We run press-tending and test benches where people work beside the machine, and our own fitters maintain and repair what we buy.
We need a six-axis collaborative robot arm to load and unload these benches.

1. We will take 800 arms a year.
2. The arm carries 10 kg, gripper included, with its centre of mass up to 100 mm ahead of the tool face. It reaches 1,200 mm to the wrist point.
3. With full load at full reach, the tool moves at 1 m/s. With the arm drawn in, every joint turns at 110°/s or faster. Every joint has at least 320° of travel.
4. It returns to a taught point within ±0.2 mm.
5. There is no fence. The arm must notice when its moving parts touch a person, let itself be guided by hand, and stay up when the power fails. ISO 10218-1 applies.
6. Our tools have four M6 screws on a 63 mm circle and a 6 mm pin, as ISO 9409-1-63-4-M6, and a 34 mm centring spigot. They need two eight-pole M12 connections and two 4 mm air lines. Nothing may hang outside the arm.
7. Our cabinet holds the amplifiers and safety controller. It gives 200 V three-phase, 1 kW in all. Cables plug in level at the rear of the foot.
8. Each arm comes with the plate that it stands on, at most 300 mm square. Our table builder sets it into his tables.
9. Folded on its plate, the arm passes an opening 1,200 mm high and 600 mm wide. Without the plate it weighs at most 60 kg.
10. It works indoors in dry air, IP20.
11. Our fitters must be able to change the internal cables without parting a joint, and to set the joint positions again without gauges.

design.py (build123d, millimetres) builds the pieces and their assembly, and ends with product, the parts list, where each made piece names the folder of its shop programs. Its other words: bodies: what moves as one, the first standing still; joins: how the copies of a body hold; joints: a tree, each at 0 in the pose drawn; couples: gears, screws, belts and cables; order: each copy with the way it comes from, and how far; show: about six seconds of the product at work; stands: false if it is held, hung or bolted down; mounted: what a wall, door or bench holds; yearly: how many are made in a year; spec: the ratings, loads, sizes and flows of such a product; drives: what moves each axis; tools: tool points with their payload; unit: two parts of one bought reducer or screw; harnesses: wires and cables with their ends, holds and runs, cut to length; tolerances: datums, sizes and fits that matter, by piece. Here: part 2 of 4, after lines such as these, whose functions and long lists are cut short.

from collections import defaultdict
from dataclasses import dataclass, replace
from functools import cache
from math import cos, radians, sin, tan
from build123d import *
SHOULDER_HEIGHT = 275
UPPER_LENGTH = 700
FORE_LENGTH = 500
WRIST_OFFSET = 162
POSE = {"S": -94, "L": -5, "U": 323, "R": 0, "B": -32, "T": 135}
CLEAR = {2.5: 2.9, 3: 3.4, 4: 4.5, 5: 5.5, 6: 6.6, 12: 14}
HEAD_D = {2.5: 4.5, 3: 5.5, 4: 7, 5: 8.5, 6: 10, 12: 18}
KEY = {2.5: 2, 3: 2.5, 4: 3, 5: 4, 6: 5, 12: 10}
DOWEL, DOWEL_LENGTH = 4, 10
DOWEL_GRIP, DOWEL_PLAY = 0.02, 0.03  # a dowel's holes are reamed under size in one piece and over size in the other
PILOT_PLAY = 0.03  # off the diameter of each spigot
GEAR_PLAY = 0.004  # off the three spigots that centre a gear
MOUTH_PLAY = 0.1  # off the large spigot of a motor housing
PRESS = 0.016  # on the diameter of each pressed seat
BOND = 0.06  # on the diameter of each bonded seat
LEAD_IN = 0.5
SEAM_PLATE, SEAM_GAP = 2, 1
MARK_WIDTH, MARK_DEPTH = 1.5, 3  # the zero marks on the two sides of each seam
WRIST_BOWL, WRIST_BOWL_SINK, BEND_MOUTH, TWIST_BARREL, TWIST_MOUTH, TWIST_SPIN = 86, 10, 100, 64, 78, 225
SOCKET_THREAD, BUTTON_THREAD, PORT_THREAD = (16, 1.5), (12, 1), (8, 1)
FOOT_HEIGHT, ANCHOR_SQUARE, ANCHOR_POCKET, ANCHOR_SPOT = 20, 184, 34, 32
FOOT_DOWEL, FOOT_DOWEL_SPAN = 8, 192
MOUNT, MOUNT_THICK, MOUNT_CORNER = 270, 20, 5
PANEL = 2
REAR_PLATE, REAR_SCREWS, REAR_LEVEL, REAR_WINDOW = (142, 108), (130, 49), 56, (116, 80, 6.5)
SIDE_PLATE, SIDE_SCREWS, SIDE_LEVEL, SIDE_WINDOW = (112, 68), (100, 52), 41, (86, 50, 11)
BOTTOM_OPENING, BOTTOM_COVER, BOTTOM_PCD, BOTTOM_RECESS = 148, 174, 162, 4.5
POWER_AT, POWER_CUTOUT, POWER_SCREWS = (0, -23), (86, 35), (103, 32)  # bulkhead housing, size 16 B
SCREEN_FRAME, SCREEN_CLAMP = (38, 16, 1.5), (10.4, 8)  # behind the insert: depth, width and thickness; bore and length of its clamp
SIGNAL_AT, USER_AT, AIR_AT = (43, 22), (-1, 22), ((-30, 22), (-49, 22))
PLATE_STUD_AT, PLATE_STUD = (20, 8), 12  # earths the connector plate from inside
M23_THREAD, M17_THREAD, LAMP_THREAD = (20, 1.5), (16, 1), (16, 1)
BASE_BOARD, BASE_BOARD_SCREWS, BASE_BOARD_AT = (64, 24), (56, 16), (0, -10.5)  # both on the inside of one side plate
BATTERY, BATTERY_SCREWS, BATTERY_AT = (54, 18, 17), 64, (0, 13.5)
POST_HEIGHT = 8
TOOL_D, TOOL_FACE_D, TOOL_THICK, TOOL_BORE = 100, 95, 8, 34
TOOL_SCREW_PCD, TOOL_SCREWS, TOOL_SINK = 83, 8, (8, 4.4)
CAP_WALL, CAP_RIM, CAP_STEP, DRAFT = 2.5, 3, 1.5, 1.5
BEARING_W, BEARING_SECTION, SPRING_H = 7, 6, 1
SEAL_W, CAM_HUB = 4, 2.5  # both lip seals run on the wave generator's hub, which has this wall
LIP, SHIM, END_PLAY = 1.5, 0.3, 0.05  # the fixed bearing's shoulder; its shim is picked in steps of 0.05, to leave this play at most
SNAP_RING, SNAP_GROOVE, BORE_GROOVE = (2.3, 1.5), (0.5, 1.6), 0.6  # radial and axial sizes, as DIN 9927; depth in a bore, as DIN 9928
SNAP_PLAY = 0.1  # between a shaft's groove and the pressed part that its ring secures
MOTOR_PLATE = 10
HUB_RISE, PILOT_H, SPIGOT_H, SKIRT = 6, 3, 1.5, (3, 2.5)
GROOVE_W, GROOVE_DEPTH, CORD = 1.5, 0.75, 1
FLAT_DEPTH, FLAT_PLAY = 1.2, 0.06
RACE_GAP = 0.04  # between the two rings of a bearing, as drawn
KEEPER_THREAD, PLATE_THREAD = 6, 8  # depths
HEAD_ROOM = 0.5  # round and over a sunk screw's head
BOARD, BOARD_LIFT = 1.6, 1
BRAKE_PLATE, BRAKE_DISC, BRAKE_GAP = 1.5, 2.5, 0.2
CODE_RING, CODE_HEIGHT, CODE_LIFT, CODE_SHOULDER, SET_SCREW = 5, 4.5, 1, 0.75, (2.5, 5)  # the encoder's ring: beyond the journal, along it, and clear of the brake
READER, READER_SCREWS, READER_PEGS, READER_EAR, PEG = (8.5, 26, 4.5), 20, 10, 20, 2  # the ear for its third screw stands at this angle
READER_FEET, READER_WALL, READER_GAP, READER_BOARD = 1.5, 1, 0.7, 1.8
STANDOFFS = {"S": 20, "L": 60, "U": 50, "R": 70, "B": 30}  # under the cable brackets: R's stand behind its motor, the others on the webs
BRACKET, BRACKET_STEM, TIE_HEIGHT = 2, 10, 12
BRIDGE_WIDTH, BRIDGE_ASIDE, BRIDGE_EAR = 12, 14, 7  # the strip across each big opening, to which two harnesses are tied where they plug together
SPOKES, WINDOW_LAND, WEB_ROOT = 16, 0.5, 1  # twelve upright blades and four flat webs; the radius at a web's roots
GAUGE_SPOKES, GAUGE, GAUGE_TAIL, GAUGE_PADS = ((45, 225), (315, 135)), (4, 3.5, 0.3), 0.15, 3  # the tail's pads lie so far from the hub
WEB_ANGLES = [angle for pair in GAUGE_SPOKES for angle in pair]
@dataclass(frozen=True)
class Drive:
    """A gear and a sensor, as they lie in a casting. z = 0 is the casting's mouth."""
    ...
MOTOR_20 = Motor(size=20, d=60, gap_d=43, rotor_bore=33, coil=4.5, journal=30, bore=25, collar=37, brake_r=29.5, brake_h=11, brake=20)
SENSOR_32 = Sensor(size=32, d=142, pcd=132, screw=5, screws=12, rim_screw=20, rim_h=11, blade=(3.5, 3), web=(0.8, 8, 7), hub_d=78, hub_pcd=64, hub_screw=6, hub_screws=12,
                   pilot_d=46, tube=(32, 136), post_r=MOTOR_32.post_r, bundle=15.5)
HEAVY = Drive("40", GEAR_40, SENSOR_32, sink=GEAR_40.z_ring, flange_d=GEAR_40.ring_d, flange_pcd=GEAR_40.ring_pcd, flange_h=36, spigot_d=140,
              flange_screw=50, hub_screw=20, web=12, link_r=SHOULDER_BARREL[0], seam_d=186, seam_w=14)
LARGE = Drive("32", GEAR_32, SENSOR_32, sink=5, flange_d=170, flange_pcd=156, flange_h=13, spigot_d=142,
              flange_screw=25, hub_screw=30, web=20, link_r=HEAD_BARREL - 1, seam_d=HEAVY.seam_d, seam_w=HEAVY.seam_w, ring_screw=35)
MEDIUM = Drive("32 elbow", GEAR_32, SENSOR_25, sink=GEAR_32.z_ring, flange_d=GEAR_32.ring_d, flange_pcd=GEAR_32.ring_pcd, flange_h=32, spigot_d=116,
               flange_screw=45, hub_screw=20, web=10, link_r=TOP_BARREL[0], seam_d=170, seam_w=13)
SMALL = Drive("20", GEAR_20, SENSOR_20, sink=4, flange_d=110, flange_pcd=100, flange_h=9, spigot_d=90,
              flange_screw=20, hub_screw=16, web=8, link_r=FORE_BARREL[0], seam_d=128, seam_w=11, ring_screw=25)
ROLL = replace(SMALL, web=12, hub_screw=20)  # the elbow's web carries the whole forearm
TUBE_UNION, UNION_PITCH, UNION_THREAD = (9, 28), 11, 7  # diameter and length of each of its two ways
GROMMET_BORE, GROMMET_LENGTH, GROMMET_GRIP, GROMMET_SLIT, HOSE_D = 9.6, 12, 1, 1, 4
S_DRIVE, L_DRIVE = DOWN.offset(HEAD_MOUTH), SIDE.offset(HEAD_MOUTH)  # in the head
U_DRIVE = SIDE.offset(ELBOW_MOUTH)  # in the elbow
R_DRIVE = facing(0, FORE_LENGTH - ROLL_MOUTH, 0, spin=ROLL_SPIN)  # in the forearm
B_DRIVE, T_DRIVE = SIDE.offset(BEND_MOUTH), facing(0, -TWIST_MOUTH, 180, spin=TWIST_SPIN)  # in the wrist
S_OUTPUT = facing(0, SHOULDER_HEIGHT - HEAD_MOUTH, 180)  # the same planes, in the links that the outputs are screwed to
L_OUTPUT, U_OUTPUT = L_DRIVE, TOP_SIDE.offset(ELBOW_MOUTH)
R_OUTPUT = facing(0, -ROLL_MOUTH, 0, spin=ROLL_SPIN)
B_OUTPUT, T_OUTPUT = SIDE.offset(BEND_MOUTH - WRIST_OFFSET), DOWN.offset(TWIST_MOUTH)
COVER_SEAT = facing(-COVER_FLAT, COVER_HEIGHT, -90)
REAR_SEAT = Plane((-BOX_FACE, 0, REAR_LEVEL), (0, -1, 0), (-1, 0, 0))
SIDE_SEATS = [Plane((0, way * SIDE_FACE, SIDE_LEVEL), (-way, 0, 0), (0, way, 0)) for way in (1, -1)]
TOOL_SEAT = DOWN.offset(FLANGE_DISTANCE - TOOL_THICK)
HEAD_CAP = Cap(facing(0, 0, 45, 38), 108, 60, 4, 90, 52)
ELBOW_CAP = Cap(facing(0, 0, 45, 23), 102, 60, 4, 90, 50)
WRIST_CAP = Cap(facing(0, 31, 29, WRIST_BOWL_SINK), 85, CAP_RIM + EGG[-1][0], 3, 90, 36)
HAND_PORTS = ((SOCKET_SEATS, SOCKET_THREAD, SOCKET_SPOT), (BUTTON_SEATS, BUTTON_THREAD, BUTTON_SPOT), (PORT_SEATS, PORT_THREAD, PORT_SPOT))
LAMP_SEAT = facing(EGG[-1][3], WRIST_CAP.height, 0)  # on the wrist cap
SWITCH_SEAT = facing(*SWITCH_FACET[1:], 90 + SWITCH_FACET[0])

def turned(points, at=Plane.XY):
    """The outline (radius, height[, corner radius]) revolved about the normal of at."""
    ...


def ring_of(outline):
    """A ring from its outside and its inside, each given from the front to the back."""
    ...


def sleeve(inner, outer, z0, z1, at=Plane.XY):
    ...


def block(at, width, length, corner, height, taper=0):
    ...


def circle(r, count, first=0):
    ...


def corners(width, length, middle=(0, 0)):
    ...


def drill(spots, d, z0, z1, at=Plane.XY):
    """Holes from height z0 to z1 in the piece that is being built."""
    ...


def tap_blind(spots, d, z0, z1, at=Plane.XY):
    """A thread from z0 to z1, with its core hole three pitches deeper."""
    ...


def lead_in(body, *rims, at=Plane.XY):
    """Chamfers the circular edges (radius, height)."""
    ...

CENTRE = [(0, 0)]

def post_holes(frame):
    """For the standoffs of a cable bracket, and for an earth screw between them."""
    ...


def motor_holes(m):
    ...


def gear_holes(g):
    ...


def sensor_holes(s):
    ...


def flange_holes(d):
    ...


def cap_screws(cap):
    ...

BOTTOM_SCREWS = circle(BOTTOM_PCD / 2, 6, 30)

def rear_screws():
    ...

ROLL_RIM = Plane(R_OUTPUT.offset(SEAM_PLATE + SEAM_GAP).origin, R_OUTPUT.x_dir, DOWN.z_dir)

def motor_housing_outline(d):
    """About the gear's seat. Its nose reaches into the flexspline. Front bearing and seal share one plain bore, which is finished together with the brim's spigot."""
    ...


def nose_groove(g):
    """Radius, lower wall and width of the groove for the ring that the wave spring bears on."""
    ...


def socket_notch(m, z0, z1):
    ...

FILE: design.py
def gear_pocket(g):
    """The radii of the pocket in a wide flange: round the nose, of the brim's spigot, and round the bearing."""
    return g.hump_r, g.brim_r - GEAR_PLAY / 2, g.ring_d / 2 + HEAD_ROOM


def keeper_heads(d):
    """Four small screws, sunk in the back of the flange, hold a sunk gear until its drive is mounted."""
    return d.sink - d.flange_h + 3 + HEAD_ROOM


def make_motor_housing(d):
    g, under = d.gear, d.sink - d.flange_h
    with BuildPart() as body:
        add(ring_of(motor_housing_outline(d)))
        r, z, width = nose_groove(g)
        drill(CENTRE, 2 * r, z, z + width)
        if d.sunk:
            drill(gear_holes(g)["keepers"], CLEAR[3], 0, under)
            drill(gear_holes(g)["keepers"], HEAD_D[3] + 2 * HEAD_ROOM, keeper_heads(d), under)
        else:
            hump, pilot, wall = gear_pocket(g)
            add([sleeve(hump, wall, SPIGOT_H, d.sink), sleeve(pilot, wall, 0, d.sink)], mode=Mode.SUBTRACT)
            drill(gear_holes(g)["ring"], g.screw, 0, under - PILOT_H)
        add(sleeve(g.brim_groove - GROOVE_W / 2, g.brim_groove + GROOVE_W / 2, -GROOVE_DEPTH, 0), mode=Mode.SUBTRACT)
        drill(flange_holes(d)["flange"], CLEAR[g.screw], d.sink, under)
        drill(flange_holes(d)["flange dowel"], DOWEL + DOWEL_PLAY, d.sink, under)
        tap_blind(motor_holes(g.motor)["plate"], 3, g.z_back, g.z_back + PLATE_THREAD)
        socket_notch(g.motor, g.z_back, g.z_stack - g.stack)
    return body.part


def motor_plate_outline(m):
    """The fixed bearing goes in from behind, between a shoulder and the brake's spigot."""
    spigot, shoulder = (m.d + BOND - PILOT_PLAY) / 2, m.z_bearing + BEARING_W
    outside = [(spigot - LEAD_IN, 2.5), (spigot, 2.5 - LEAD_IN), (spigot, 0), (m.body_r, 0), (m.body_r, LEAD_IN - MOTOR_PLATE), (m.body_r - LEAD_IN, -MOTOR_PLATE)]
    inside = [(spigot - 1.5, 2.5), (spigot - 1.5, shoulder + LIP), (m.seat_r - 2, shoulder + LIP), (m.seat_r - 2, shoulder), (m.seat_r, shoulder),
              (m.seat_r, LEAD_IN - MOTOR_PLATE), (m.seat_r + LEAD_IN, -MOTOR_PLATE)]
    return outside, inside


def motor_plate_threads(m):
    holes = motor_holes(m)
    return holes["brake"] + holes["earth"] + holes["posts"] * (m is MOTOR_20)


def make_motor_plate(m):
    with BuildPart() as body:
        add(ring_of(motor_plate_outline(m)))
        drill(motor_holes(m)["plate"], CLEAR[3], 0, -MOTOR_PLATE)
        drill(motor_plate_threads(m), 3, 0.5, -MOTOR_PLATE)
        socket_notch(m, -MOTOR_PLATE, 2.5)
    return body.part


def output_cover_outline(d):
    """Its skirt is centred on the circular spline, and its spigot centres the sensor."""
    g, m, spigot, bore = d.gear, d.gear.motor, d.sensor.rim_r - PILOT_PLAY / 2, d.gear.spline_d / 2
    front, back, skirt = g.z_sensor + SPIGOT_H, g.z_cover - SKIRT[1], bore + SKIRT[0]
    rim = max(d.sensor.d / 2, skirt)
    outside = [(spigot - LEAD_IN, front), (spigot, front - LEAD_IN), (spigot, g.z_sensor), (rim, g.z_sensor)]
    outside += [(rim, g.z_cover), (skirt, g.z_cover), (skirt, back)] if rim > skirt + 1 else [(rim, back)]
    hollow = [(g.hump_r, g.z_seal), (g.hump_r, g.z_cover)] if g.z_seal > g.z_cover else []
    inside = [(m.hub_r + 1, front), (m.hub_r + 1, g.z_seal + SEAL_W), (m.seat_r, g.z_seal + SEAL_W), (m.seat_r, g.z_seal + 1), (m.seat_r + LEAD_IN, g.z_seal), *hollow,
              (bore, g.z_cover), (bore, back + LEAD_IN), (bore + LEAD_IN, back)]
    return outside, inside


def make_output_cover(d):
    g = d.gear
    with BuildPart() as body:
        add(ring_of(output_cover_outline(d)))
        add(sleeve(g.spline_groove - GROOVE_W / 2, g.spline_groove + GROOVE_W / 2, g.z_cover, g.z_cover + GROOVE_DEPTH), mode=Mode.SUBTRACT)
        drill(gear_holes(g)["spline"], CLEAR[g.screw], g.z_cover, g.z_sensor)
        drill(gear_holes(g)["spline"], HEAD_D[g.screw] + 2 * HEAD_ROOM, g.z_heads, g.z_sensor + SPIGOT_H)
        drill(sensor_holes(d.sensor)["rim"], d.sensor.screw, g.z_cover - SKIRT[1], g.z_sensor)
    return body.part


def rotor_shaft_outline(g):
    """From the front: one ground seat for wave generator and bearing, collar, rotor's seat, journal, seat of the brake disc, and the encoder ring's seat behind a shoulder."""
    m = g.motor
    slip, journal, rotor, step = (m.journal - PILOT_PLAY) / 2, (m.journal + PRESS) / 2, (m.rotor_bore - BOND) / 2, m.journal / 2 + 1.2
    front, back, rear, collar, code = g.z_hub + 3.5, g.z_back + m.z_end, g.z_back + m.z_bearing, g.z_stack + 2, slip - CODE_SHOULDER
    outside = [(slip - LEAD_IN, front), (slip, front - LEAD_IN), (slip, g.z_cover), (journal, g.z_cover - 1), (journal, g.z_bearing), (step, g.z_bearing), (step, collar + 3),
               (m.collar / 2, collar + 3), (m.collar / 2, collar), (rotor, collar), (rotor, g.z_back + 2.5), (step, g.z_back + 1.5), (step, rear + BEARING_W),
               (journal, rear + BEARING_W), (journal, rear), (slip, rear - 1), (slip, back + CODE_HEIGHT), (code, back + CODE_HEIGHT), (code, back + LEAD_IN), (code - LEAD_IN, back)]
    return outside, [(m.bore / 2, front), (m.bore / 2, back)]


def shaft_flats(g):
    """The two heights of the flats that drive the wave generator, and of those for brake disc and encoder ring."""
    return (g.z_nose + 1, g.z_sensor + SPIGOT_H), (g.z_back + g.motor.z_end, g.z_back - MOTOR_PLATE - 1)


def snap_grooves(g):
    """The lower walls of the grooves before the wave generator and behind the fixed bearing."""
    return g.z_hub + SNAP_PLAY, g.z_back + g.motor.z_bearing - SNAP_PLAY - SNAP_GROOVE[1]


def flats(m, z0, z1, mode, play=0):
    with Locations(*((way * (m.journal / 2 - FLAT_DEPTH + play + 0.7), 0, (z0 + z1) / 2) for way in (1, -1))):
        Box(1.4, 15, z1 - z0, mode=mode)


def make_rotor_shaft(g):
    r = g.motor.journal / 2
    with BuildPart() as body:
        add(ring_of(rotor_shaft_outline(g)))
        add([sleeve(r - SNAP_GROOVE[0], r + 1, z, z + SNAP_GROOVE[1]) for z in snap_grooves(g)], mode=Mode.SUBTRACT)
        for heights in shaft_flats(g):
            flats(g.motor, *heights, Mode.SUBTRACT)
    return body.part


def torque_sensor_outline(s):
    pilot, tube, top, relief = (s.pilot_d - PILOT_PLAY) / 2, (s.tube[0] + BOND) / 2, s.z_out + PILOT_H, s.z_relief
    outside = [(pilot - LEAD_IN, top), (pilot, top - LEAD_IN), (pilot, s.z_out), (s.hub_d / 2, s.z_out), (s.hub_d / 2, s.rim_h), (s.d / 2, s.rim_h), (s.d / 2, 0)]
    inside = [(tube, top), (tube - 1, top - 1), (tube - 1, s.z_out), (tube, s.z_out), (tube, relief + LEAD_IN), (tube + LEAD_IN, relief), (s.rim_r, relief),
              (s.rim_r, LEAD_IN), (s.rim_r + LEAD_IN, 0)]
    return outside, inside


def sensor_windows(s):
    with BuildSketch() as windows:
        Circle(s.window_r + s.window_w / 2)
        Circle(s.window_r - s.window_w / 2, mode=Mode.SUBTRACT)
        for angle in (360 * k / SPOKES for k in range(SPOKES // 2)):
            Rectangle(s.d, s.web[1] if angle in WEB_ANGLES else s.blade[0], rotation=angle, mode=Mode.SUBTRACT)
        roots = [Vector(v) for v in windows.vertices() if abs(abs(v.X) - abs(v.Y)) > s.web[1]]
        fillet([v for v in windows.vertices() if Vector(v) not in roots], s.web[2])
        fillet([v for v in windows.vertices() if Vector(v) in roots], s.blade[1])
    return windows.sketch


def make_torque_sensor(s):
    holes, (under, over) = sensor_holes(s), s.web_faces
    with BuildPart() as body:
        add(ring_of(torque_sensor_outline(s)))
        extrude(sensor_windows(s), s.rim_h, mode=Mode.SUBTRACT)
        for angle in WEB_ANGLES:  # each web is thinned from both sides
            with BuildSketch(Plane.XZ.rotated((0, 0, angle - 180 / SPOKES))):
                with Locations((s.window_r, under - s.rim_h / 2), (s.window_r, over + s.rim_h / 2)):
                    RectangleRounded(s.window_w - 2 * WINDOW_LAND, s.rim_h, WEB_ROOT)
            revolve(axis=Axis.Z, revolution_arc=360 / SPOKES, mode=Mode.SUBTRACT)
        drill(holes["rim"], CLEAR[s.screw], 0, s.rim_h)
        drill(holes["board"], 2.5, 0, s.rim_h)
        drill(holes["hub"], s.hub_screw, 0, s.z_out)
        drill(holes["hub dowel"], DOWEL - DOWEL_GRIP, 0, s.z_out)
    return body.part


def make_guard_tube(s):
    """Turns with the output, and keeps the harness off the fast shaft."""
    d, length = s.tube
    with BuildPart() as body:
        add(sleeve(s.tube_bore / 2, d / 2, s.z_out - length, s.z_out))
    return body.part


def sensor_board_outline(s):
    with BuildSketch() as outline:
        Circle(s.d / 2 - 1)
        Circle(s.hub_d / 2 + 1, mode=Mode.SUBTRACT)
        with PolarLocations(s.pcd / 2 + 5, s.screws):  # round the heads of the rim screws
            SlotCenterToCenter(10, HEAD_D[s.screw] + 1.5, mode=Mode.SUBTRACT)
    return outline.sketch


def make_sensor_board(s):
    with BuildPart() as body:
        extrude(sensor_board_outline(s), BOARD)
        drill(sensor_holes(s)["board"], 2.7, 0, BOARD)
    return body.part


def bracket_sizes(s):
    """How far the foot's holes and the tongue's face lie from the axis."""
    return post_holes(s)["posts"][0][0], s.bundle / 2 + 1


def tongue_outline(start):
    """The tongue, as (height, across): the tie lies in its waist."""
    half = [(start, BRACKET_STEM / 2), (TIE_HEIGHT - 3, BRACKET_STEM / 2), (TIE_HEIGHT - 2, 3.5), (TIE_HEIGHT + 2, 3.5), (TIE_HEIGHT + 3, BRACKET_STEM / 2), (TIE_HEIGHT + 6, BRACKET_STEM / 2)]
    return half + [(z, -y) for z, y in half[::-1]]


def bracket_foot(s):
    reach, face = bracket_sizes(s)
    with BuildSketch() as foot:
        with Locations((reach, 0)):
            SlotCenterToCenter(2 * reach, 8, rotation=90)
            Rectangle(reach - face - 2 * BRACKET, BRACKET_STEM, align=(Align.MAX, Align.CENTER))
        with Locations(*post_holes(s)["posts"]):
            Circle(CLEAR[3] / 2, mode=Mode.SUBTRACT)
    return foot.sketch


def make_cable_bracket(s):
    face = bracket_sizes(s)[1]
    with BuildPart() as body:
        extrude(bracket_foot(s), BRACKET)
        revolve(body.faces().sort_by(Axis.X)[0], Axis((face + 2 * BRACKET, 0, 2 * BRACKET), (0, 1, 0)), 90)
        with BuildSketch(Plane.YZ.offset(face)):
            Polygon(*((y, z) for z, y in tongue_outline(2 * BRACKET)), align=None)
        extrude(amount=BRACKET, dir=(1, 0, 0))
    return body.part


def bridge_outline(cap):
    """Each tie lies in a waist."""
    with BuildSketch() as flat:
        with Locations((0, BRIDGE_ASIDE)):
            SlotCenterToCenter(2 * cap.ears[0][0], BRIDGE_WIDTH)
        with Locations(*corners(2 * cap.ties, BRIDGE_WIDTH + 3, (0, BRIDGE_ASIDE))):
            Circle(3.5, mode=Mode.SUBTRACT)
        with Locations(*cap.ears, (0, BRIDGE_ASIDE)):
            Circle(CLEAR[3] / 2, mode=Mode.SUBTRACT)
    return flat.sketch


def make_harness_bridge(cap):
    return panel(bridge_outline(cap))


# ---------------------------------------------------------------- panels and board of the base
def rear_plate_outline():
    with BuildSketch() as flat:
        RectangleRounded(*REAR_PLATE, 3)
        with Locations(POWER_AT):
            RectangleRounded(*POWER_CUTOUT, 2, mode=Mode.SUBTRACT)
        for spots, d in ((rear_screws() + corners(*POWER_SCREWS, POWER_AT), CLEAR[4]), ([SIGNAL_AT], M23_THREAD[0] + 0.3), ([USER_AT], M17_THREAD[0] + 0.3),
                         (AIR_AT, BUTTON_THREAD[0] + 0.3), ([PLATE_STUD_AT], 4)):
            with Locations(*spots):
                Circle(d / 2, mode=Mode.SUBTRACT)
    return flat.sketch


def side_plate_outline():
    with BuildSketch() as flat:
        RectangleRounded(*SIDE_PLATE, 3)
        with Locations(*corners(*SIDE_SCREWS)):
            Circle(CLEAR[4] / 2, mode=Mode.SUBTRACT)
    return flat.sketch


BOARD_POSTS = corners(*BASE_BOARD_SCREWS, BASE_BOARD_AT)
BATTERY_POSTS = [(BATTERY_AT[0] + way * BATTERY_SCREWS / 2, BATTERY_AT[1]) for way in (1, -1)]
CLINCH_D = 4.2


def battery_cover_outline():
    with BuildSketch() as flat:
        add(side_plate_outline())
        with Locations(*BOARD_POSTS, *BATTERY_POSTS):
            Circle(CLINCH_D / 2, mode=Mode.SUBTRACT)
    return flat.sketch


def bottom_cover_outline():
    with BuildSketch() as flat:
        Circle(BOTTOM_COVER / 2)
        with Locations(*BOTTOM_SCREWS):
            Circle(CLEAR[4] / 2, mode=Mode.SUBTRACT)
    return flat.sketch


def seam_plate_outline(d):
    with BuildSketch() as flat:
        Circle(d.seam_d / 2 - 0.5)
        Circle(max(d.sensor.d, d.gear.race_d) / 2 + 1, mode=Mode.SUBTRACT)
        with Locations(*flange_holes(d)["flange"]):
            Circle(CLEAR[d.gear.screw] / 2, mode=Mode.SUBTRACT)
        SlotCenterPoint((d.seam_d / 2, 0), (d.link_r, 0), MARK_WIDTH, mode=Mode.SUBTRACT)  # zero mark
    return flat.sketch


def panel(outline):
    with BuildPart() as body:
        extrude(outline, PANEL)
    return body.part


def make_connector_plate():
    return panel(rear_plate_outline())


def make_side_plate():
    return panel(side_plate_outline())


def make_battery_cover():
    return panel(battery_cover_outline())


def make_bottom_cover():
    return panel(bottom_cover_outline())


def make_seam_plate(d):
    """Spreads the load of the flange screws; its edge is the steel ring in the seam."""
    return panel(seam_plate_outline(d))


def make_mounting_plate():
    with BuildPart() as body:
        add(block(Plane.XY, MOUNT, MOUNT, MOUNT_CORNER, MOUNT_THICK))
        drill(corners(ANCHOR_SQUARE, ANCHOR_SQUARE), 12, 0, MOUNT_THICK)
        drill(circle(FOOT_DOWEL_SPAN / 2, 2), FOOT_DOWEL - DOWEL_GRIP, 0, MOUNT_THICK)
    return body.part


def base_board_outline():
    with BuildSketch() as outline:
        RectangleRounded(*BASE_BOARD, 2)
    return outline.sketch


def make_battery_board():
    with BuildPart() as body:
        extrude(base_board_outline(), BOARD)
        drill(corners(*BASE_BOARD_SCREWS), 3.2, 0, BOARD)
    return body.part


# ---------------------------------------------------------------- bought pieces of a drive
# The gear comes matched to its bearing: the brim has a spigot in the outer ring, and the circular spline lies in a recess of the inner ring.
def make_circular_spline(g):
    with BuildPart() as body:
        add(sleeve(g.pitch_d / 2 + RACE_GAP, (g.spline_d - GEAR_PLAY) / 2, g.z_spline, g.z_cover))
        lead_in(body, (g.spline_d / 2, g.z_spline), (g.spline_d / 2, g.z_cover))
        drill(gear_holes(g)["spline"], CLEAR[g.screw], g.z_spline, g.z_cover)
    return body.part


def make_flexspline(g):
    # Drawn round and without teeth, like its wave generator and circular spline
    r, spigot, top = g.pitch_d / 2, (g.race_d + 2 * RACE_GAP - GEAR_PLAY) / 2, g.brim + SPIGOT_H
    with BuildPart() as body:
        add(turned([(r - 1, g.z_cover - 0.5), (r, g.z_cover - 0.5), (r, g.z_spline), (r - 0.5, g.z_spline - 1), (r - 0.5, g.brim, 0.5), (g.brim_r, g.brim), (g.brim_r, top),
                    (spigot - LEAD_IN, top), (spigot, top - LEAD_IN), (spigot, g.brim), (g.ring_d / 2, g.brim), (g.ring_d / 2, 0),
                    (g.brim_r + LEAD_IN, 0), (g.brim_r, LEAD_IN), (g.brim_r, g.brim - 0.5), (r - 1, g.brim - 0.5, 1)]))
        drill(gear_holes(g)["ring"], CLEAR[g.screw], 0, g.brim)
        drill(gear_holes(g)["keepers"], CLEAR[3], 0, g.brim)
    return body.part


def make_wave_generator(g):
    """Its long hub is pressed onto the front bearing's journal, up to the inner ring, and carries both seal lands."""
    m, r, top = g.motor, g.pitch_d / 2 - 1 - RACE_GAP, g.z_cover - 1
    with BuildPart() as body:
        add([sleeve(m.journal / 2, m.hub_r, g.z_spring, g.z_hub), sleeve(m.hub_r, r, g.z_spline, top)])
        if g.recess:
            add(sleeve(m.hub_r, m.seat_r + 6, g.z_spline, g.z_spline + g.recess), mode=Mode.SUBTRACT)
        lead_in(body, (m.journal / 2, g.z_spring), (m.hub_r, g.z_spring), (m.hub_r, g.z_hub))
        add(sleeve(0.85 * r, 0.94 * r, top - 1.5, top), mode=Mode.SUBTRACT)  # between the races of its thin bearing
        flats(m, g.z_spline + g.recess, g.z_hub, Mode.ADD, FLAT_PLAY)
    return body.part


def raceway(g, gap):
    r, middle, roller = g.race_d / 2 + gap, g.brim + g.ring_h / 2, 0.02 * g.ring_d
    return [(r, middle - roller), (r + roller, middle), (r, middle + roller)]


def make_roller_inner_ring(g):
    bore, back, lip = g.pitch_d / 2 + 1.5, g.brim + SPIGOT_H + 1, g.z_spline + SKIRT[1]
    with BuildPart() as body:
        add(turned([(bore, back), (g.race_d / 2, back), *raceway(g, 0), (g.race_d / 2, lip), (g.spline_d / 2, lip), (g.spline_d / 2, g.z_spline), (bore, g.z_spline)]))
        tap_blind(gear_holes(g)["spline"], g.screw, g.z_spline, g.z_spline - 2 * g.screw)
    return body.part


def make_roller_outer_ring(g):
    bore = g.race_d / 2 + RACE_GAP
    with BuildPart() as body:
        add(turned([(g.ring_d / 2, g.brim), (bore, g.brim), *raceway(g, RACE_GAP), (bore, g.z_ring), (g.ring_d / 2, g.z_ring)]))
        drill(gear_holes(g)["ring"], CLEAR[g.screw], g.brim, g.z_ring)
        tap_blind(gear_holes(g)["keepers"], 3, g.brim, g.brim + KEEPER_THREAD)
    return body.part


def ball_track(m, gap):
    r = m.journal / 2 + BEARING_SECTION / 2 + gap
    return [(r - 1, 0), (r - 1, 0.5), (r - 0.5, 0.5), (r - 0.5, 2), (r + 1, BEARING_W / 2), (r - 0.5, BEARING_W - 2), (r - 0.5, BEARING_W - 0.5), (r - 1, BEARING_W - 0.5), (r - 1, BEARING_W)]


def make_ball_inner_ring(m):
    with BuildPart() as body:
        add(turned([(m.journal / 2, 0), *ball_track(m, 0), (m.journal / 2, BEARING_W)]))
        lead_in(body, (m.journal / 2, 0), (m.journal / 2, BEARING_W))
    return body.part


def make_ball_outer_ring(m):
    with BuildPart() as body:
        r = m.seat_r
        add(turned([(r, 0), (r - 2, 0), (r - 2, 0.5), *ball_track(m, RACE_GAP)[2:-2], (r - 2, BEARING_W - 0.5), (r - 2, BEARING_W), (r, BEARING_W)]))
        lead_in(body, (r, 0), (r, BEARING_W))
    return body.part


def make_wave_spring(m):
    """Preloads the loose front bearing. Drawn at its fitted height; it is 3 high when free."""
    with BuildPart() as body:
        add(sleeve(m.seat_r - 3, m.seat_r - 0.2, 0, SPRING_H))
    return body.part


def make_shim(m):
    return make_washer(2 * m.seat_r - 4, 2 * m.seat_r - 0.2, SHIM)


def make_snap_ring(m, in_bore=False):
    bore = m.seat_r + BORE_GROOVE - SNAP_RING[0] if in_bore else m.journal / 2 - SNAP_GROOVE[0]
    with BuildPart() as body:
        add(sleeve(bore, bore + SNAP_RING[0], 0, SNAP_RING[1]))
        with Locations((0, bore)):
            Box(3, 4 * SNAP_RING[0], 4 * SNAP_RING[1], mode=Mode.SUBTRACT)
    return body.part


def make_lip_seal(m):
    """Drawn as fitted; the lip and the rubber rim bring their own interference."""
    r, rim, width = m.hub_r, m.seat_r, SEAL_W
    with BuildPart() as body:
        add(turned([(r + 0.8, 0), (rim - LEAD_IN, 0), (rim, LEAD_IN), (rim, width), (rim - 1.2, width), (rim - 1.2, 1.2), (r + 1.6, 1.2), (r + 1, width - 0.4), (r, width - 0.4), (r, width - 1.2)]))
    return body.part


def make_o_ring(r):
    with BuildPart() as body:
        Torus(r, CORD / 2)
    return body.part


def make_stator_stack(g):
    m = g.motor
    with BuildPart() as body:
        add(sleeve(m.gap_d / 2, m.d / 2, g.z_stack - g.stack, g.z_stack))
        lead_in(body, (m.d / 2, g.z_stack))
        with Locations((0, 0, g.z_stack - g.stack / 2)):
            with PolarLocations(m.gap_d / 2, 18):
                Box(2.4, 1.2, g.stack, mode=Mode.SUBTRACT)  # slot mouths
    return body.part


def motor_socket(m, back=0):
    return (0, m.d / 2 + 5.5, back - MOTOR_PLATE)


def socket_pocket(mouth, width, length, depth):
    with Locations(mouth):
        Box(width, length, 2 * depth, mode=Mode.SUBTRACT)


def make_stator_winding(g):
    m, end, mouth = g.motor, g.z_stack - g.stack, motor_socket(g.motor, g.z_back)
    with BuildPart() as body:
        for z, way in ((g.z_stack, 1), (end, -1)):
            add(turned([(m.gap_d / 2 + 1.3, z), (m.d / 2 - 2.5, z), (m.d / 2 - 2.5, z + way * m.coil, 1.5), (m.gap_d / 2 + 1.3, z + way * m.coil, 1.5)]))
        with Locations((0, m.d / 2 - 1, end - 2)):
            Box(6, 6, 3)
        with Locations(mouth):  # Micro-Fit 2 x 2
            Box(9.5, 9.5, end - 0.5 - mouth[2], align=(Align.CENTER, Align.CENTER, Align.MIN))
        socket_pocket(mouth, 7.2, 7.2, 6.2)
    return body.part


def make_motor_rotor(g):
    m = g.motor
    with BuildPart() as body:
        add(sleeve(m.rotor_bore / 2, m.gap_d / 2 - 0.6, g.z_stack - g.stack - 2, g.z_stack + 2))
        lead_in(body, (m.rotor_bore / 2, g.z_stack + 2))
        with Locations((0, 0, g.z_stack - g.stack / 2)):
            with PolarLocations(m.gap_d / 2, 20):
                Box(5, 0.5, g.stack + 4, mode=Mode.SUBTRACT)  # between the magnets
    return body.part


def brake_socket(m):
    return (0, m.brake_r - 4.5, m.z_brake - 5)


def disc_faces(m):
    """The back of each brake disc."""
    return [BRAKE_GAP - MOTOR_PLATE - (k + 1) * (BRAKE_PLATE + BRAKE_DISC + 2 * BRAKE_GAP) for k in range(m.discs)]


def make_brake_body(m):
    """Counter plate, armature and coil body, with a room for each disc. Its spigot is centred in the bearing's seat."""
    bore, room, face = m.journal / 2 + CAM_HUB, m.brake_r - 6.5, -MOTOR_PLATE
    spigot, end = m.seat_r - PILOT_PLAY, m.z_bearing - SHIM - END_PLAY
    with BuildPart() as body:
        add(sleeve(bore, m.brake_r, m.z_brake, face))
        add([sleeve(0, room, z - BRAKE_GAP, z + BRAKE_DISC + BRAKE_GAP) for z in disc_faces(m)], mode=Mode.SUBTRACT)
        add(sleeve(m.seat_r - 2, spigot, face, end))
        lead_in(body, (spigot, end))
        drill(motor_holes(m)["brake"], CLEAR[3], m.z_brake, face)
        drill(motor_holes(m)["reader"], 2.5, m.z_brake, m.z_brake + 6)
        drill(motor_holes(m)["pegs"], PEG + MOUTH_PLAY, m.z_brake, m.z_brake + PEG + 1)
        with Locations(brake_socket(m)):  # JST PH 2
            Box(8, 6.5, 5, align=(Align.CENTER, Align.CENTER, Align.MIN))
        socket_pocket(brake_socket(m), 6.1, 4.8, 4.7)
    return body.part


def make_brake_disc(m):
    with BuildPart() as body:
        add(sleeve(m.journal / 2 + 0.03, m.brake_r - 7.5, 0, BRAKE_DISC))
        flats(m, 0, BRAKE_DISC, Mode.ADD, FLAT_PLAY)
    return body.part


# The encoder is inductive, so that the brake's field does not move its reading. z = 0 is the back of the brake.
def make_encoder_ring(m):
    """It slips over the shaft's flats up to the shoulder, and a set screw holds it. The code track lies on its back."""
    front, back = -CODE_LIFT, -CODE_LIFT - CODE_HEIGHT
    with BuildPart() as body:
        add(sleeve(m.journal / 2 - CODE_SHOULDER, m.journal / 2 + CODE_RING, back, front))
        flats(m, back, front, Mode.ADD, FLAT_PLAY)
        drill(CENTRE, SET_SCREW[0], 0, 2 * CODE_RING, set_screw_seat(m))
    return body.part


def set_screw_seat(m):
    return Plane((FLAT_DEPTH - m.journal / 2, 0, -CODE_LIFT - CODE_HEIGHT / 2), (0, 1, 0), (-1, 0, 0))


READER_BACK = -READER_FEET - READER[2]


def encoder_socket(m, brake=0):
    return (-m.reader_r - 1, 0, brake + READER_BACK)


def make_encoder_reader(m):
    """A cup whose floor scans the whole ring, and keeps the harness off it. Three plastic feet hold it clear of the warm brake, and two pegs centre it."""
    room, floor, holes = m.reader_r - READER[0] / 2, -CODE_LIFT - CODE_HEIGHT - READER_GAP, motor_holes(m)
    with BuildPart() as body:
        add(turned([(room, -READER_FEET), (room + READER_WALL, -READER_FEET), (room + READER_WALL, floor - READER_BOARD, 1), (m.bore / 2, floor - READER_BOARD, 1), (m.bore / 2, floor), (room, floor)]))
        with Locations((-m.reader_r - 0.1, 0, READER_BACK + READER[2] / 2)):
            Box(*READER)
        with Locations(Rot(0, 0, READER_EAR) * Pos(m.reader_r - 0.3, 0, READER_BACK + READER[2] / 2)):
            Box(7, 6, READER[2])
        for spots, d, top in ((holes["reader"], 5, 0), (holes["pegs"], PEG, PEG)):
            add([sleeve(0, d / 2, -READER_FEET, top, Plane((x, y, 0))) for x, y in spots])
        drill(holes["reader"], CLEAR[2.5], READER_BACK, 0)
        socket_pocket(encoder_socket(m), 3.1, 13.3, 2.7)  # JST SH 12
    return body.part


def make_strain_gauge(s):
    """Half a bridge on one foil. Its flexible tail rises slack between hub and board, and is folded over in a bow and soldered from above."""
    hub, z, top, half = s.hub_d / 2, s.web_faces[1], s.rim_h + BOARD_LIFT + BOARD, GAUGE_TAIL / 2
    with BuildPart() as body:
        with Locations((s.window_r, 0, z + GAUGE[2] / 2)):
            Box(*GAUGE)
        with BuildSketch(Plane.XZ):
            with BuildLine():
                FilletPolyline((s.window_r, z + GAUGE_TAIL), (s.window_r - GAUGE[0] / 2 - 0.7, z + GAUGE_TAIL), (hub + 1.5, z + 1.2), (hub + 1.5, s.rim_h), (hub + 0.4, s.rim_h + BOARD_LIFT),
                               (hub + 0.4, top + 1.8), (hub + 1.8, top + 1.8), (hub + 1.8, top + half), (hub + GAUGE_PADS + 0.5, top + half), radius=0.6)
                offset(amount=half)
            make_face()
        extrude(amount=GAUGE[1] / 2 - 0.2, both=True)
    return body.part


# ---------------------------------------------------------------- other bought pieces
def hexagon(across, z0, z1, mode=Mode.ADD):
    with BuildSketch(Plane.XY.offset(z0)) as outline:
        RegularPolygon(across / 2, 6, major_radius=False)
    extrude(outline.sketch, z1 - z0, mode=mode)

def make_screw(d, length):
    """ISO 4762."""
    with BuildPart() as body:
        add(turned([(0, -length), (0.4 * d, -length), (d / 2, 0.1 * d - length), (d / 2, 0), (HEAD_D[d] / 2, 0), (HEAD_D[d] / 2, 0.9 * d), (HEAD_D[d] / 2 - 0.1 * d, d), (0, d)]))
        hexagon(KEY[d], 0.45 * d, d, Mode.SUBTRACT)
    return body.part


def make_set_screw(d, length):
    """ISO 4026."""
    with BuildPart() as body:
        add(turned([(0, -length), (0.38 * d, -length), (d / 2, 0.12 * d - length), (d / 2, 0), (0, 0)]))
        hexagon(d / 2, -d / 2, 0, Mode.SUBTRACT)
    return body.part


def make_button_screw():
    """ISO 7380 M4 x 8."""
    with BuildPart() as body:
        add(turned([(0, -8), (1.6, -8), (2, -7.6), (2, 0), (3.8, 0), (3.8, 0.4), (2.8, 2.2, 1.8), (0, 2.2)]))
        hexagon(2.5, 0.8, 2.2, Mode.SUBTRACT)
    return body.part


def make_nut(d, across, height):
    with BuildPart() as body:
        hexagon(across, 0, height)
        drill(CENTRE, d, 0, height)
    return body.part


def make_washer(bore, outside, height):
    with BuildPart() as body:
        add(sleeve(bore / 2, outside / 2, 0, height))
    return body.part


def make_dowel(d=DOWEL, length=DOWEL_LENGTH):
    with BuildPart() as body:
        Cylinder(d / 2, length, align=(Align.CENTER, Align.CENTER, Align.MIN))
        chamfer(body.edges().filter_by(GeomType.CIRCLE), 0.4)
    return body.part


def make_standoff(height):
    with BuildPart() as body:
        hexagon(5.5, 0, height)
        add(sleeve(0, 1.5, -6, 0))
        drill(CENTRE, 3, height - 7, height)
    return body.part


def make_power_socket():
    (depth, width, strap), (bore, length) = SCREEN_FRAME, SCREEN_CLAMP
    with BuildPart() as body:
        with Locations((0, 0, -depth / 2)):
            Box(POWER_CUTOUT[0] - 4, width, depth)
            Box(POWER_CUTOUT[0] - 4 - 2 * strap, width, depth - 2 * strap, mode=Mode.SUBTRACT)
        add(sleeve(0, bore / 2 + strap, -depth - length, -depth))
        drill(CENTRE, bore, strap - depth, -depth - length)
        add(block(Plane.XY, 114, 43, 4, 4))
        add(block(Plane.XY, 93, 43, 5, 29))
        add(block(Plane.XY, POWER_CUTOUT[0] - 2, POWER_CUTOUT[1] - 1, 2, -8))  # the back of the insert
        add(block(Plane.XY.offset(29), 84, 34, 2, -12.5), mode=Mode.SUBTRACT)
        drill(corners(*POWER_SCREWS), CLEAR[4], 0, 4)
    return body.part


POWER_PLUG_END, SIGNAL_PLUG_END, USER_PLUG_END = 110, 80, 66


def make_power_plug():
    with BuildPart() as body:
        add(block(Plane.XY.offset(29), 84, 34, 2, -12))
        add(block(Plane.XY.offset(29), 93, 43, 5, 24))
        with BuildSketch(Plane.XY.offset(53)):
            RectangleRounded(93, 43, 5)
        with BuildSketch(Plane.XY.offset(88)):
            RectangleRounded(58, 41, 8)
        loft()
        hexagon(34, 88, 96)
        add(turned([(0, 96), (16, 96), (16, POWER_PLUG_END, 5), (0, POWER_PLUG_END)]))
        with Locations((-48, 0, 31), (48, 0, 31)):  # locking levers
            Box(3, 22, 32)
    return body.part


def make_m23_socket():
    with BuildPart() as body:
        hexagon(25, 0, 4)
        add(turned([(0, -12), (M23_THREAD[0] / 2, -12), (M23_THREAD[0] / 2, 0), (11.5, 0), (11.5, 22), (9.5, 22), (9.5, 10), (0, 10)]))
    return body.part


def make_signal_plug():
    with BuildPart() as body:
        add(turned([(0, 22), (11.5, 22), (11.5, 12), (14, 12), (14, 34), (12, 35), (12, 62), (8, SIGNAL_PLUG_END), (0, SIGNAL_PLUG_END)]))
        hexagon(24.5, 56, 64)
    return body.part


def make_m17_socket():
    with BuildPart() as body:
        hexagon(19, 0, 4)
        add(turned([(0, -12), (M17_THREAD[0] / 2, -12), (M17_THREAD[0] / 2, 0), (8.5, 0), (8.5, 22), (7, 22), (7, 10), (0, 10)]))
    return body.part


def make_user_plug():
    with BuildPart() as body:
        add(turned([(0, 22), (8.5, 22), (8.5, 12), (10.5, 12), (10.5, 32), (9, 33), (9, 54), (7, USER_PLUG_END), (0, USER_PLUG_END)]))
        hexagon(18.5, 48, 56)
    return body.part


def make_stud():
    with BuildPart() as body:
        add(turned([(0, 0), (2, 0), (2, PLATE_STUD - LEAD_IN), (2 - LEAD_IN, PLATE_STUD), (0, PLATE_STUD)]))
    return body.part


def make_air_union(thread, across, inside, outside):
    with BuildPart() as body:
        hexagon(across, 0, 2)
        add(sleeve(0, thread / 2, -inside, 0))
        add(sleeve(0, 4, 0, outside))
        drill(CENTRE, 2.5, -inside, outside)
    return body.part


def make_tube_union():
    r, half = TUBE_UNION[0] / 2, TUBE_UNION[1] / 2
    with BuildPart() as body:
        add(turned([(1.25, 0), (r, 0), (r, half - 3), (r - 1.5, half - 3), (r - 1.5, half - 1), (r - 0.5, half - 1), (r - 0.5, half), (1.25, half)], Plane.YZ.shift_origin((0, UNION_PITCH / 2, r))))
        mirror(about=Plane.YZ)
        mirror(about=Plane.XZ)
        add(block(Plane.XY, half, UNION_PITCH - HOSE_D, 1, 2 * r))
        drill(CENTRE, 3, 0, UNION_THREAD)
    return body.part


def make_tool_socket():
    with BuildPart() as body:
        hexagon(18, 0, 4)
        add(turned([(0, -9), (SOCKET_THREAD[0] / 2, -9), (SOCKET_THREAD[0] / 2, 0), (7.5, 0), (7.5, 15), (6, 15), (6, 6), (4, 6), (4, 14), (0, 14)]))
        drill(circle(2.75, 7) + CENTRE, 0.9, 9, 14)
    return body.part


def make_button():
    with BuildPart() as body:
        add(turned([(0, -13), (BUTTON_THREAD[0] / 2, -13), (BUTTON_THREAD[0] / 2, 0), (8.8, 0), (8.8, 1.5), (6, 2.5), (5.5, 2), (5.5, 3.5, 1), (0, 3.5)]))
        socket_pocket((0, 0, -13), 6.1, 4.8, 4.7)  # JST PH 2
    return body.part


def make_lamp():
    with BuildPart() as body:
        add(turned([(0, -18), (LAMP_THREAD[0] / 2, -18), (LAMP_THREAD[0] / 2, 0), (15, 0), (15, 13, 9), (0, 13)]))
    return body.part


def make_bore_plug():
    """Closes the tool flange's bore when no tool is on. z = 0 is the tool face."""
    r = TOOL_BORE / 2
    with BuildPart() as body:
        add(turned([(0, 1.5), (r + 3, 1.5), (r + 3, 0), (r, 0), (r, -6), (r - 1.5, -6), (r - 1.5, 0), (0, 0)]))
    return body.part


def make_battery():
    with BuildPart() as body:
        add(block(Plane.XY, BATTERY[0], BATTERY[1], 2, BATTERY[2]))
        add(block(Plane.XY, BATTERY_SCREWS + 8, 10, 3, 2))
        drill(circle(BATTERY_SCREWS / 2, 2), CLEAR[3], 0, 2)
    return body.part


BASE = Pos(0, 0, MOUNT_THICK) * Rot(0, 0, 90)
HEAD = BASE * Rot(0, 0, POSE["S"]) * Pos(0, 0, SHOULDER_HEIGHT)
UPPER = HEAD * Rot(0, POSE["L"], 0)
ELBOW = UPPER * Pos(0, 0, UPPER_LENGTH) * Rot(0, -POSE["U"], 0)
FORE = ELBOW * Rot(0, 0, POSE["R"]) * Pos(0, 0, -FORE_LENGTH)
WRIST = FORE * Pos(0, WRIST_OFFSET, 0) * Rot(0, POSE["B"], 0)
HAND = WRIST * Rot(0, 0, POSE["T"])
FLIP = Rot(180, 0, 0)


def point(frame, *xyz):
    return [round(v, 3) for v in (frame * Pos(*xyz)).position]


def way(frame, *xyz):
    return [round(v, 6) for v in (frame * Pos(*xyz)).position - frame.position]


@dataclass(frozen=True, eq=False)
class Joint:
    name: str
    drive: Drive
    frame: Location
    carrier: str  # the link that holds the motor
    output: str  # the link on the sensor
    sense: int  # of the joint's angle about the drive's axis
    limits: tuple
    speed: float
    rated: float  # at most the gear's rated torque, and (the motor's less the drag of seals and bearings) x ratio x 0.7
    peak: float  # the controller's limit, under the gear's repeated peak
    mark: float = 0  # where the output's zero mark stands over the carrier when the joint is at zero

    # Gear and motor, on the carrier and on the output; the sensor
    seat = property(lambda j: j.frame * Pos(0, 0, -j.drive.sink))
    back = property(lambda j: j.frame * Pos(0, 0, j.drive.z_back))
    turning = property(lambda j: OUTPUT[j] * Pos(0, 0, -j.drive.sink))
    sensor = property(lambda j: OUTPUT[j] * Pos(0, 0, j.drive.z_sensor))


S = Joint("S", LARGE, HEAD * S_DRIVE.location, "head", "base", -1, (-180, 180), 130, 178, 370, 180)
L = Joint("L", HEAVY, HEAD * L_DRIVE.location, "head", "upper arm", -1, (-180, 180), 130, 365, 600)
U = Joint("U", MEDIUM, ELBOW * U_DRIVE.location, "elbow", "upper arm", 1, (-5, 355), 180, 140, 160)
R = Joint("R", ROLL, FORE * R_DRIVE.location, "forearm", "elbow", 1, (-180, 180), 180, 45, 60)
B = Joint("B", SMALL, WRIST * B_DRIVE.location, "wrist", "forearm", -1, (-180, 180), 250, 45, 60)
T = Joint("T", SMALL, WRIST * T_DRIVE.location, "wrist", "hand", -1, (-180, 180), 250, 30, 31, 180 - TWIST_SPIN)
JOINTS = (S, L, U, R, B, T)
LINKS = ("base", "head", "upper arm", "elbow", "forearm", "wrist", "hand")
OUTPUT = {S: BASE * S_OUTPUT.location, L: UPPER * L_OUTPUT.location, U: UPPER * U_OUTPUT.location,
          R: ELBOW * R_OUTPUT.location, B: FORE * B_OUTPUT.location, T: HAND * T_OUTPUT.location}
# Each earth wire has a screw of its own; these are drawn seated, without ring terminal and toothed washer under the head
EARTHED = {"head": (S, "back", 0), "upper": (L, "out", 0), "elbow": (R, "out", 0), "forearm": (B, "out", 0),  # joint, face and angle
           "bend": (B, "back", 0), "twist": (T, "back", 0), "onward": (T, "back", -45), "hand": (T, "out", 0)}

# ---------------------------------------------------------------- every copy, in the order of assembly
PLACES, BODIES, JOINS, NAMED = defaultdict(list), {link: [] for link in LINKS}, [], {}


def fit(piece, body, *places):
    """Places copies of a piece on a body, and gives their names."""
    names = [f"{piece}-{len(PLACES[piece]) + k + 1}" for k in range(len(places))]
    PLACES[piece] += places
    BODIES.setdefault(body, []).extend(names)
    return names


def join(names, other, how):
    JOINS.extend([name, other[0], how] for name in names)
    return names


def put(names, frame, side=1, travel=60):
    return {"put": names, "from": way(frame, 0, 0, side), "travel": travel}


def screws(d, length, body, frame, spots, z, side=1, travel=60, piece=None):
    places = [frame * Pos(x, y, z) * (FLIP if side < 0 else Pos()) for x, y in spots]
    return put(fit(piece or f"Screw M{d}x{length}, thread lock", body, *places), frame, side, travel)


def build_drive(j):
    """A drive is built on the bench: motor and brake from behind, the gear from the front, then encoder, cover and sensor.

    Both ball bearings are pressed onto the loose shaft, which then goes into the stator on a mandrel through its bore.
    The splines are meshed while the flexspline is round; the wave generator is pressed on last, warm, with the shaft's end on an anvil.
    The gear's grease is shut in by two lip seals, two O-rings, and flange sealant on both faces of the roller bearing.
    """
    d, g, m, s, at, rotor = j.drive, j.drive.gear, j.drive.gear.motor, j.drive.sensor, j.seat, f"{j.name} rotor"
    holes, (front_groove, rear_groove) = {**motor_holes(m), **gear_holes(g), **sensor_holes(s)}, snap_grooves(g)

    def part(piece, size, body, frame, z=0):
        NAMED[j, piece] = fit(f"{piece} {size}", body, frame * Pos(0, 0, z))
        return NAMED[j, piece]

    def ball_bearing(frame, z):
        return join(part("Ball bearing inner ring", m.size, rotor, frame, z), shaft, "press") + part("Ball bearing outer ring", m.size, j.carrier, frame, z)

    housing, shaft = part("Motor housing", d.name, j.carrier, at), part("Rotor shaft", g.size, rotor, at)
    cover, sensor = part("Output cover", d.name, j.output, j.turning), part("Torque sensor", s.size, j.output, j.sensor)
    board = part("Sensor board", s.size, j.output, j.sensor, s.rim_h + BOARD_LIFT)
    gauges = fit(f"Strain gauge {s.size}", j.output, *(j.sensor * Rot(0, 0, angle) for angle in WEB_ANGLES))
    encoder = j.back * Pos(0, 0, m.z_brake)
    steps = [
        {"put": housing},
        put(join(part("Motor stator", g.size, j.carrier, at), housing, "glue") + part("Motor winding", g.size, j.carrier, at), at, -1, 80),
        put(part("Bore snap ring", m.size, j.carrier, at, g.z_spring + SPRING_H), at),
        put(part("Wave spring", m.size, j.carrier, at, g.z_spring), at, -1, 80),
        {"group": f"{j.name} shaft", "steps": [
            {"put": shaft},
            put(join(part("Motor rotor", g.size, rotor, at), shaft, "glue"), at, -1, 80),
            put(ball_bearing(at, g.z_bearing), at),
            {"group": f"{j.name} plate", "steps": [{"put": part("Motor plate", m.size, j.carrier, j.back)}, put(ball_bearing(j.back, m.z_bearing), at, -1)]},
            put([f"@{j.name} plate"], at, -1),
            put(part("Snap ring", m.size, rotor, at, rear_groove + END_PLAY), at, -1)]},
        put([f"@{j.name} shaft"], at, -1, 120),
        screws(3, 16, j.carrier, j.back, holes["plate"], -MOTOR_PLATE, -1),
        put(part("Bearing shim", m.size, j.carrier, j.back, m.z_bearing - SHIM), at, -1),
        put(part("Brake body", m.brake, j.carrier, j.back) + fit(f"Brake disc {m.brake}", rotor, *(j.back * Pos(0, 0, z) for z in disc_faces(m))), at, -1),
        screws(3, 15 + 5 * m.discs, j.carrier, j.back, holes["brake"], m.z_brake, -1),
        put(join(part("Input seal", m.size, j.carrier, at, g.z_nose - SEAL_W), housing, "press"), at),
        put(part("Spline O-ring", g.size, j.carrier, at, CORD / 2 - GROOVE_DEPTH), at, 1, 80),
        put(part("Flexspline", g.size, j.carrier, at), at, 1, 80),
        put(part("Crossed roller bearing outer ring", g.size, j.carrier, at) + part("Crossed roller bearing inner ring", g.size, j.output, j.turning), at, 1, 80),
        screws(3, 12, j.carrier, at, holes["keepers"], keeper_heads(d), -1) if d.sunk else screws(g.screw, d.ring_screw, j.carrier, at, holes["ring"], g.z_ring),
        put(part("Circular spline", g.size, j.output, j.turning), at),
        put(join(part("Wave generator", g.size, rotor, at), shaft, "press"), at),
        put(part("Snap ring", m.size, rotor, at, front_groove + END_PLAY), at),
        put(part("Encoder ring", m.size, rotor, encoder), at, -1),
        screws(0, 0, rotor, encoder * set_screw_seat(m).location, CENTRE, SET_SCREW[1], piece="Set screw, thread lock"),
        put(part("Encoder reader", m.size, j.carrier, encoder), at, -1),
        screws(2.5, 10, j.carrier, encoder, holes["reader"], READER_BACK, -1),
        {"group": f"{j.name} cover", "steps": [
            {"put": cover},
            put(join(part("Output seal", m.size, j.output, j.turning * FLIP, -g.z_seal - SEAL_W), cover, "press"), at, -1),
            put(part("Cover O-ring", g.size, j.output, j.turning, g.z_cover + GROOVE_DEPTH - CORD / 2), at, -1)]},
        put([f"@{j.name} cover"], at),
        screws(g.screw, g.spline_screw, j.output, j.turning, holes["spline"], g.z_heads),
        # Gauges and board are sealed with a silicone coat before the sensor is calibrated.
        {"group": f"{j.name} sensor", "steps": [
            {"put": sensor},
            put(join(part("Guard tube", s.size, j.output, j.sensor), sensor, "glue"), at, -1),
            put(join(fit("Dowel", j.output, j.sensor * Pos(*holes["hub dowel"][0], s.z_out - DOWEL_LENGTH / 2)), sensor, "press"), at),
            put(join(join(gauges, sensor, "glue"), board, "solder"), at),
            screws(0, 0, j.output, j.sensor, holes["board"], s.rim_h, piece="Board spacer"),
            put(board, at),
            screws(2.5, 10, j.output, j.sensor, holes["board"], s.rim_h + BOARD_LIFT + BOARD)]},
        put([f"@{j.name} sensor"], at, 1, 140),
        screws(s.screw, s.rim_screw, j.output, j.sensor, holes["rim"], s.rim_h)]
    return {"group": f"{j.name} drive", "steps": steps + (bracket(j, "back", 60) if j is R else []) + bonding_screws(j, "back")}


def blue_ring(j, casting):
    """R's lies on the output side of its seam, the others on the carrier."""
    body, frame = (j.output, ELBOW * ROLL_RIM.location) if j is R else (j.carrier, j.frame * Rot(0, 0, j.mark))
    return put(join(fit(f"Seam ring {j.drive.sensor.size}", body, frame), casting, "glue"), frame)


def mount_drive(j, casting):
    """Dowel, drive and seam plate go into the casting's mouth."""
    d, holes = j.drive, flange_holes(j.drive)
    return [put(join(fit("Dowel", j.carrier, j.frame * Pos(*holes["flange dowel"][0], -d.flange_h - DOWEL_LENGTH / 2)), casting, "press"), j.frame),
            build_drive(j), put([f"@{j.name} drive"], j.frame, 1, 150),
            put(fit(f"Seam plate {d.name}", j.carrier, j.frame * Rot(0, 0, j.mark)), j.frame, 1, 80),
            screws(d.gear.screw, d.flange_screw, j.carrier, j.frame, holes["flange"], SEAM_PLATE, 1, 120)]


def faces(j):
    """The back of the motor plate and the far side of the web."""
    return {"back": j.back * Pos(0, 0, -MOTOR_PLATE) * FLIP, "out": OUTPUT[j] * Pos(0, 0, j.drive.z_out + j.drive.web)}


def bracket(j, side, travel):
    """A cable bracket on two standoffs, which are set with thread lock."""
    s, frame, post, body = j.drive.sensor, faces(j)[side], STANDOFFS[j.name], j.output if side == "out" else j.carrier
    NAMED[j, "bracket"], posts = fit(f"Cable bracket {s.size}", body, frame * Pos(0, 0, post)), post_holes(s)["posts"]
    return [screws(0, 0, body, frame, posts, 0, 1, travel, f"Standoff M3x{post}"),
            {"put": NAMED[j, "bracket"], "path": [way(frame, -10, 0, 5), way(frame, 0, 0, travel)]},
            screws(3, 8, body, frame, posts, post + BRACKET, 1, travel)]


def bonding_screws(j, side):
    steps, r = [], (j.drive.sensor if side == "out" else j.drive.gear.motor).post_r
    for name, (*where, angle) in EARTHED.items():
        if where == [j, side]:
            steps.append(screws(0, 0, j.output if side == "out" else j.carrier, faces(j)[side], circle(r, 1, angle), 0, 1, 12, "Bonding screw"))
            NAMED[name, "earth"] = steps[-1]["put"]
    return steps


def couple(j):
    """The next link is screwed to the sensor's hub, and takes the cable bracket."""
    d = j.drive
    hub = screws(d.sensor.hub_screw, d.hub_screw, j.output, OUTPUT[j], sensor_holes(d.sensor)["hub"], d.z_out + d.web, 1, 180)
    return [hub, *([] if j in (R, T) else bracket(j, "out", 180)), *bonding_screws(j, "out")]


def bridge(cap, body, link):
    frame = link * cap.seat.location
    steps = [{"put": fit(f"{body.capitalize()} bridge", body, frame)}, put(fit("Tube union", body, frame * Pos(0, BRIDGE_ASIDE, PANEL)), frame), screws(3, 8, body, frame, [(0, BRIDGE_ASIDE)], 0, -1)]
    return [{"group": f"{body} bridge", "steps": steps}, put([f"@{body} bridge"], frame), screws(3, 8, body, frame, cap.ears, PANEL)]


def through_panel(piece, nut, body, frames, thickness):
    return [put(fit(piece, body, *frames), frames[0]), put(fit(nut, body, *(f * Pos(0, 0, -thickness) * FLIP for f in frames)), frames[0], -1, 30)]


def close(cap, names, body, link):
    frame = link * cap.seat.location
    return [put(names, frame, 1, 80), screws(0, 0, body, frame, cap_screws(cap), CAP_RIM, 1, 110, "Screw M4x10" if cap.screw == 4 else "Screw M3x8")]


REAR, EGG_FRAME, COVER, TOOL = BASE * REAR_SEAT.location, WRIST * WRIST_CAP.seat.location, FORE * COVER_SEAT.location, HAND * TOOL_SEAT.location
FLOOR, EARTH = BASE * Pos(0, 0, BOTTOM_RECESS - PANEL), faces(S)["out"] * Pos(SENSOR_32.post_r, 0)
FLANK, LID = BASE * SIDE_SEATS[0].location, BASE * SIDE_SEATS[1].offset(PANEL).location * FLIP
CELL = LID * Pos(*BATTERY_AT, POST_HEIGHT)
POWER, SIGNAL, USER, *AIR = (REAR * Pos(*spot, PANEL) for spot in (POWER_AT, SIGNAL_AT, USER_AT, *AIR_AT))
STUD = REAR * Pos(*PLATE_STUD_AT, PANEL) * FLIP
SOCKETS, BUTTONS, PORTS = ([HAND * seat.location for seat in seats] for seats, _, _ in HAND_PORTS)
LAMP, SWITCH = EGG_FRAME * LAMP_SEAT.location, EGG_FRAME * SWITCH_SEAT.location
BRIDGES = ((HEAD_CAP, "head", HEAD), (ELBOW_CAP, "elbow", ELBOW), (WRIST_CAP, "wrist", WRIST))

head, elbow, forearm = fit("Head", "head", HEAD), fit("Elbow housing", "elbow", ELBOW), fit("Forearm", "forearm", FORE)
wrist, hand, grommet = fit("Wrist housing", "wrist", WRIST), fit("Hand housing", "hand", HAND), fit("Grommet", "hand", faces(T)["out"])
lid, mount = fit("Battery cover", "base", LID), fit("Mounting plate", "base", BASE * Pos(0, 0, -MOUNT_THICK))
earth_screw, connector_plate = fit("Earth screw", "base", EARTH), fit("Connector plate", "base", REAR)
ORDER = [
    {"put": fit("Base", "base", BASE)},
    {"group": "head", "steps": [{"put": head}, blue_ring(S, head), blue_ring(L, head), *mount_drive(S, head), *mount_drive(L, head), *bridge(*BRIDGES[0])]},
    put(["@head"], S.frame, -1, 90), *couple(S), put(earth_screw, EARTH, 1, 120),
    {"group": "connector plate", "steps": [
        {"put": connector_plate},
        put(join(fit("Earth stud", "base", STUD), connector_plate, "press"), REAR),
        put(fit("Earth nut", "base", STUD * Pos(0, 0, PANEL)), STUD),
        put(fit("Power socket", "base", POWER), REAR),
        screws(4, 16, "base", POWER, corners(*POWER_SCREWS), 4),
        screws(0, 0, "base", POWER, corners(*POWER_SCREWS), -PANEL, -1, piece="Nut M4"),
        *through_panel("M23 socket", "Lock nut M20", "base", [SIGNAL], PANEL),
        *through_panel("M17 socket", "Lock nut M16", "base", [USER], PANEL),
        *through_panel("Air union", "Lock nut M12", "base", AIR, PANEL)]},
    put(["@connector plate"], REAR), screws(0, 0, "base", REAR, rear_screws(), PANEL, piece="Button screw M4x8"),
    put(fit("Side plate", "base", FLANK), FLANK),
    {"group": "battery cover", "steps": [
        {"put": lid},
        # Their heads are clinched flush into the sheet; they are drawn as pressed sleeves
        put(join(fit("Clinch standoff", "base", *(LID * Pos(*spot) for spot in BOARD_POSTS + BATTERY_POSTS)), lid, "press"), LID, -1),
        put(fit("Battery board", "base", LID * Pos(*BASE_BOARD_AT, POST_HEIGHT)), LID),
        screws(0, 0, "base", LID, BOARD_POSTS, POST_HEIGHT + BOARD, piece="Screw M3x8"),
        put(fit("Encoder battery", "base", CELL), LID),
        screws(0, 0, "base", LID, BATTERY_POSTS, POST_HEIGHT + 2, piece="Screw M3x8")]},
    put(["@battery cover"], LID, -1),
    *(screws(0, 0, "base", BASE * seat.location, corners(*SIDE_SCREWS), PANEL, piece="Button screw M4x8") for seat in SIDE_SEATS),
    put(fit("Bottom cover", "base", FLOOR), FLOOR, -1), screws(0, 0, "base", FLOOR, BOTTOM_SCREWS, 0, -1, piece="Button screw M4x8"),
    put(fit("Upper arm", "upper arm", UPPER), L.frame, 1, 90), *couple(L),
    {"group": "elbow and forearm", "steps": [
        {"put": elbow}, blue_ring(R, elbow), blue_ring(U, elbow),
        {"group": "forearm", "steps": [{"put": forearm}, *mount_drive(R, forearm)]},
        put(["@forearm"], R.frame, -1, 80), *couple(R), *mount_drive(U, elbow)]},
    put(["@elbow and forearm"], U.frame, -1, 80), *couple(U), *bridge(*BRIDGES[1]),
    {"group": "wrist", "steps": [{"put": wrist}, blue_ring(B, wrist), *mount_drive(T, wrist), *mount_drive(B, wrist)]},
    put(["@wrist"], B.frame, -1, 80), *couple(B), *bridge(*BRIDGES[2]),
    {"group": "hand", "steps": [
        {"put": hand},
        *(put(fit(piece, "hand", frame), frame) for piece, frames in (("Tool socket", SOCKETS), ("Push button", BUTTONS), ("Air port", PORTS)) for frame in frames)]},
    put(["@hand"], T.frame, 1, 80), *couple(T),
    # The hand's harness is now fed down from the wrist, plugs and all. The grommet is opened round it, and pushed home from the tool's side.
    put(join(join(grommet, hand, "press"), NAMED[T, "Guard tube"], "press"), T.frame),
    put(join(fit("Dowel", "hand", TOOL * Pos(*circle(TOOL_SCREW_PCD / 2, 1, 180 / TOOL_SCREWS)[0], -DOWEL_LENGTH / 2)), hand, "press"), TOOL),
    put(fit("Tool flange", "hand", TOOL), TOOL),
    screws(4, 10, "hand", TOOL, circle(TOOL_SCREW_PCD / 2, TOOL_SCREWS), TOOL_THICK - TOOL_SINK[1]),
    put(join(fit("Bore plug", "hand", TOOL * Pos(0, 0, TOOL_THICK)), ["Tool flange-1"], "press"), TOOL),  # pulled out when a tool is fitted
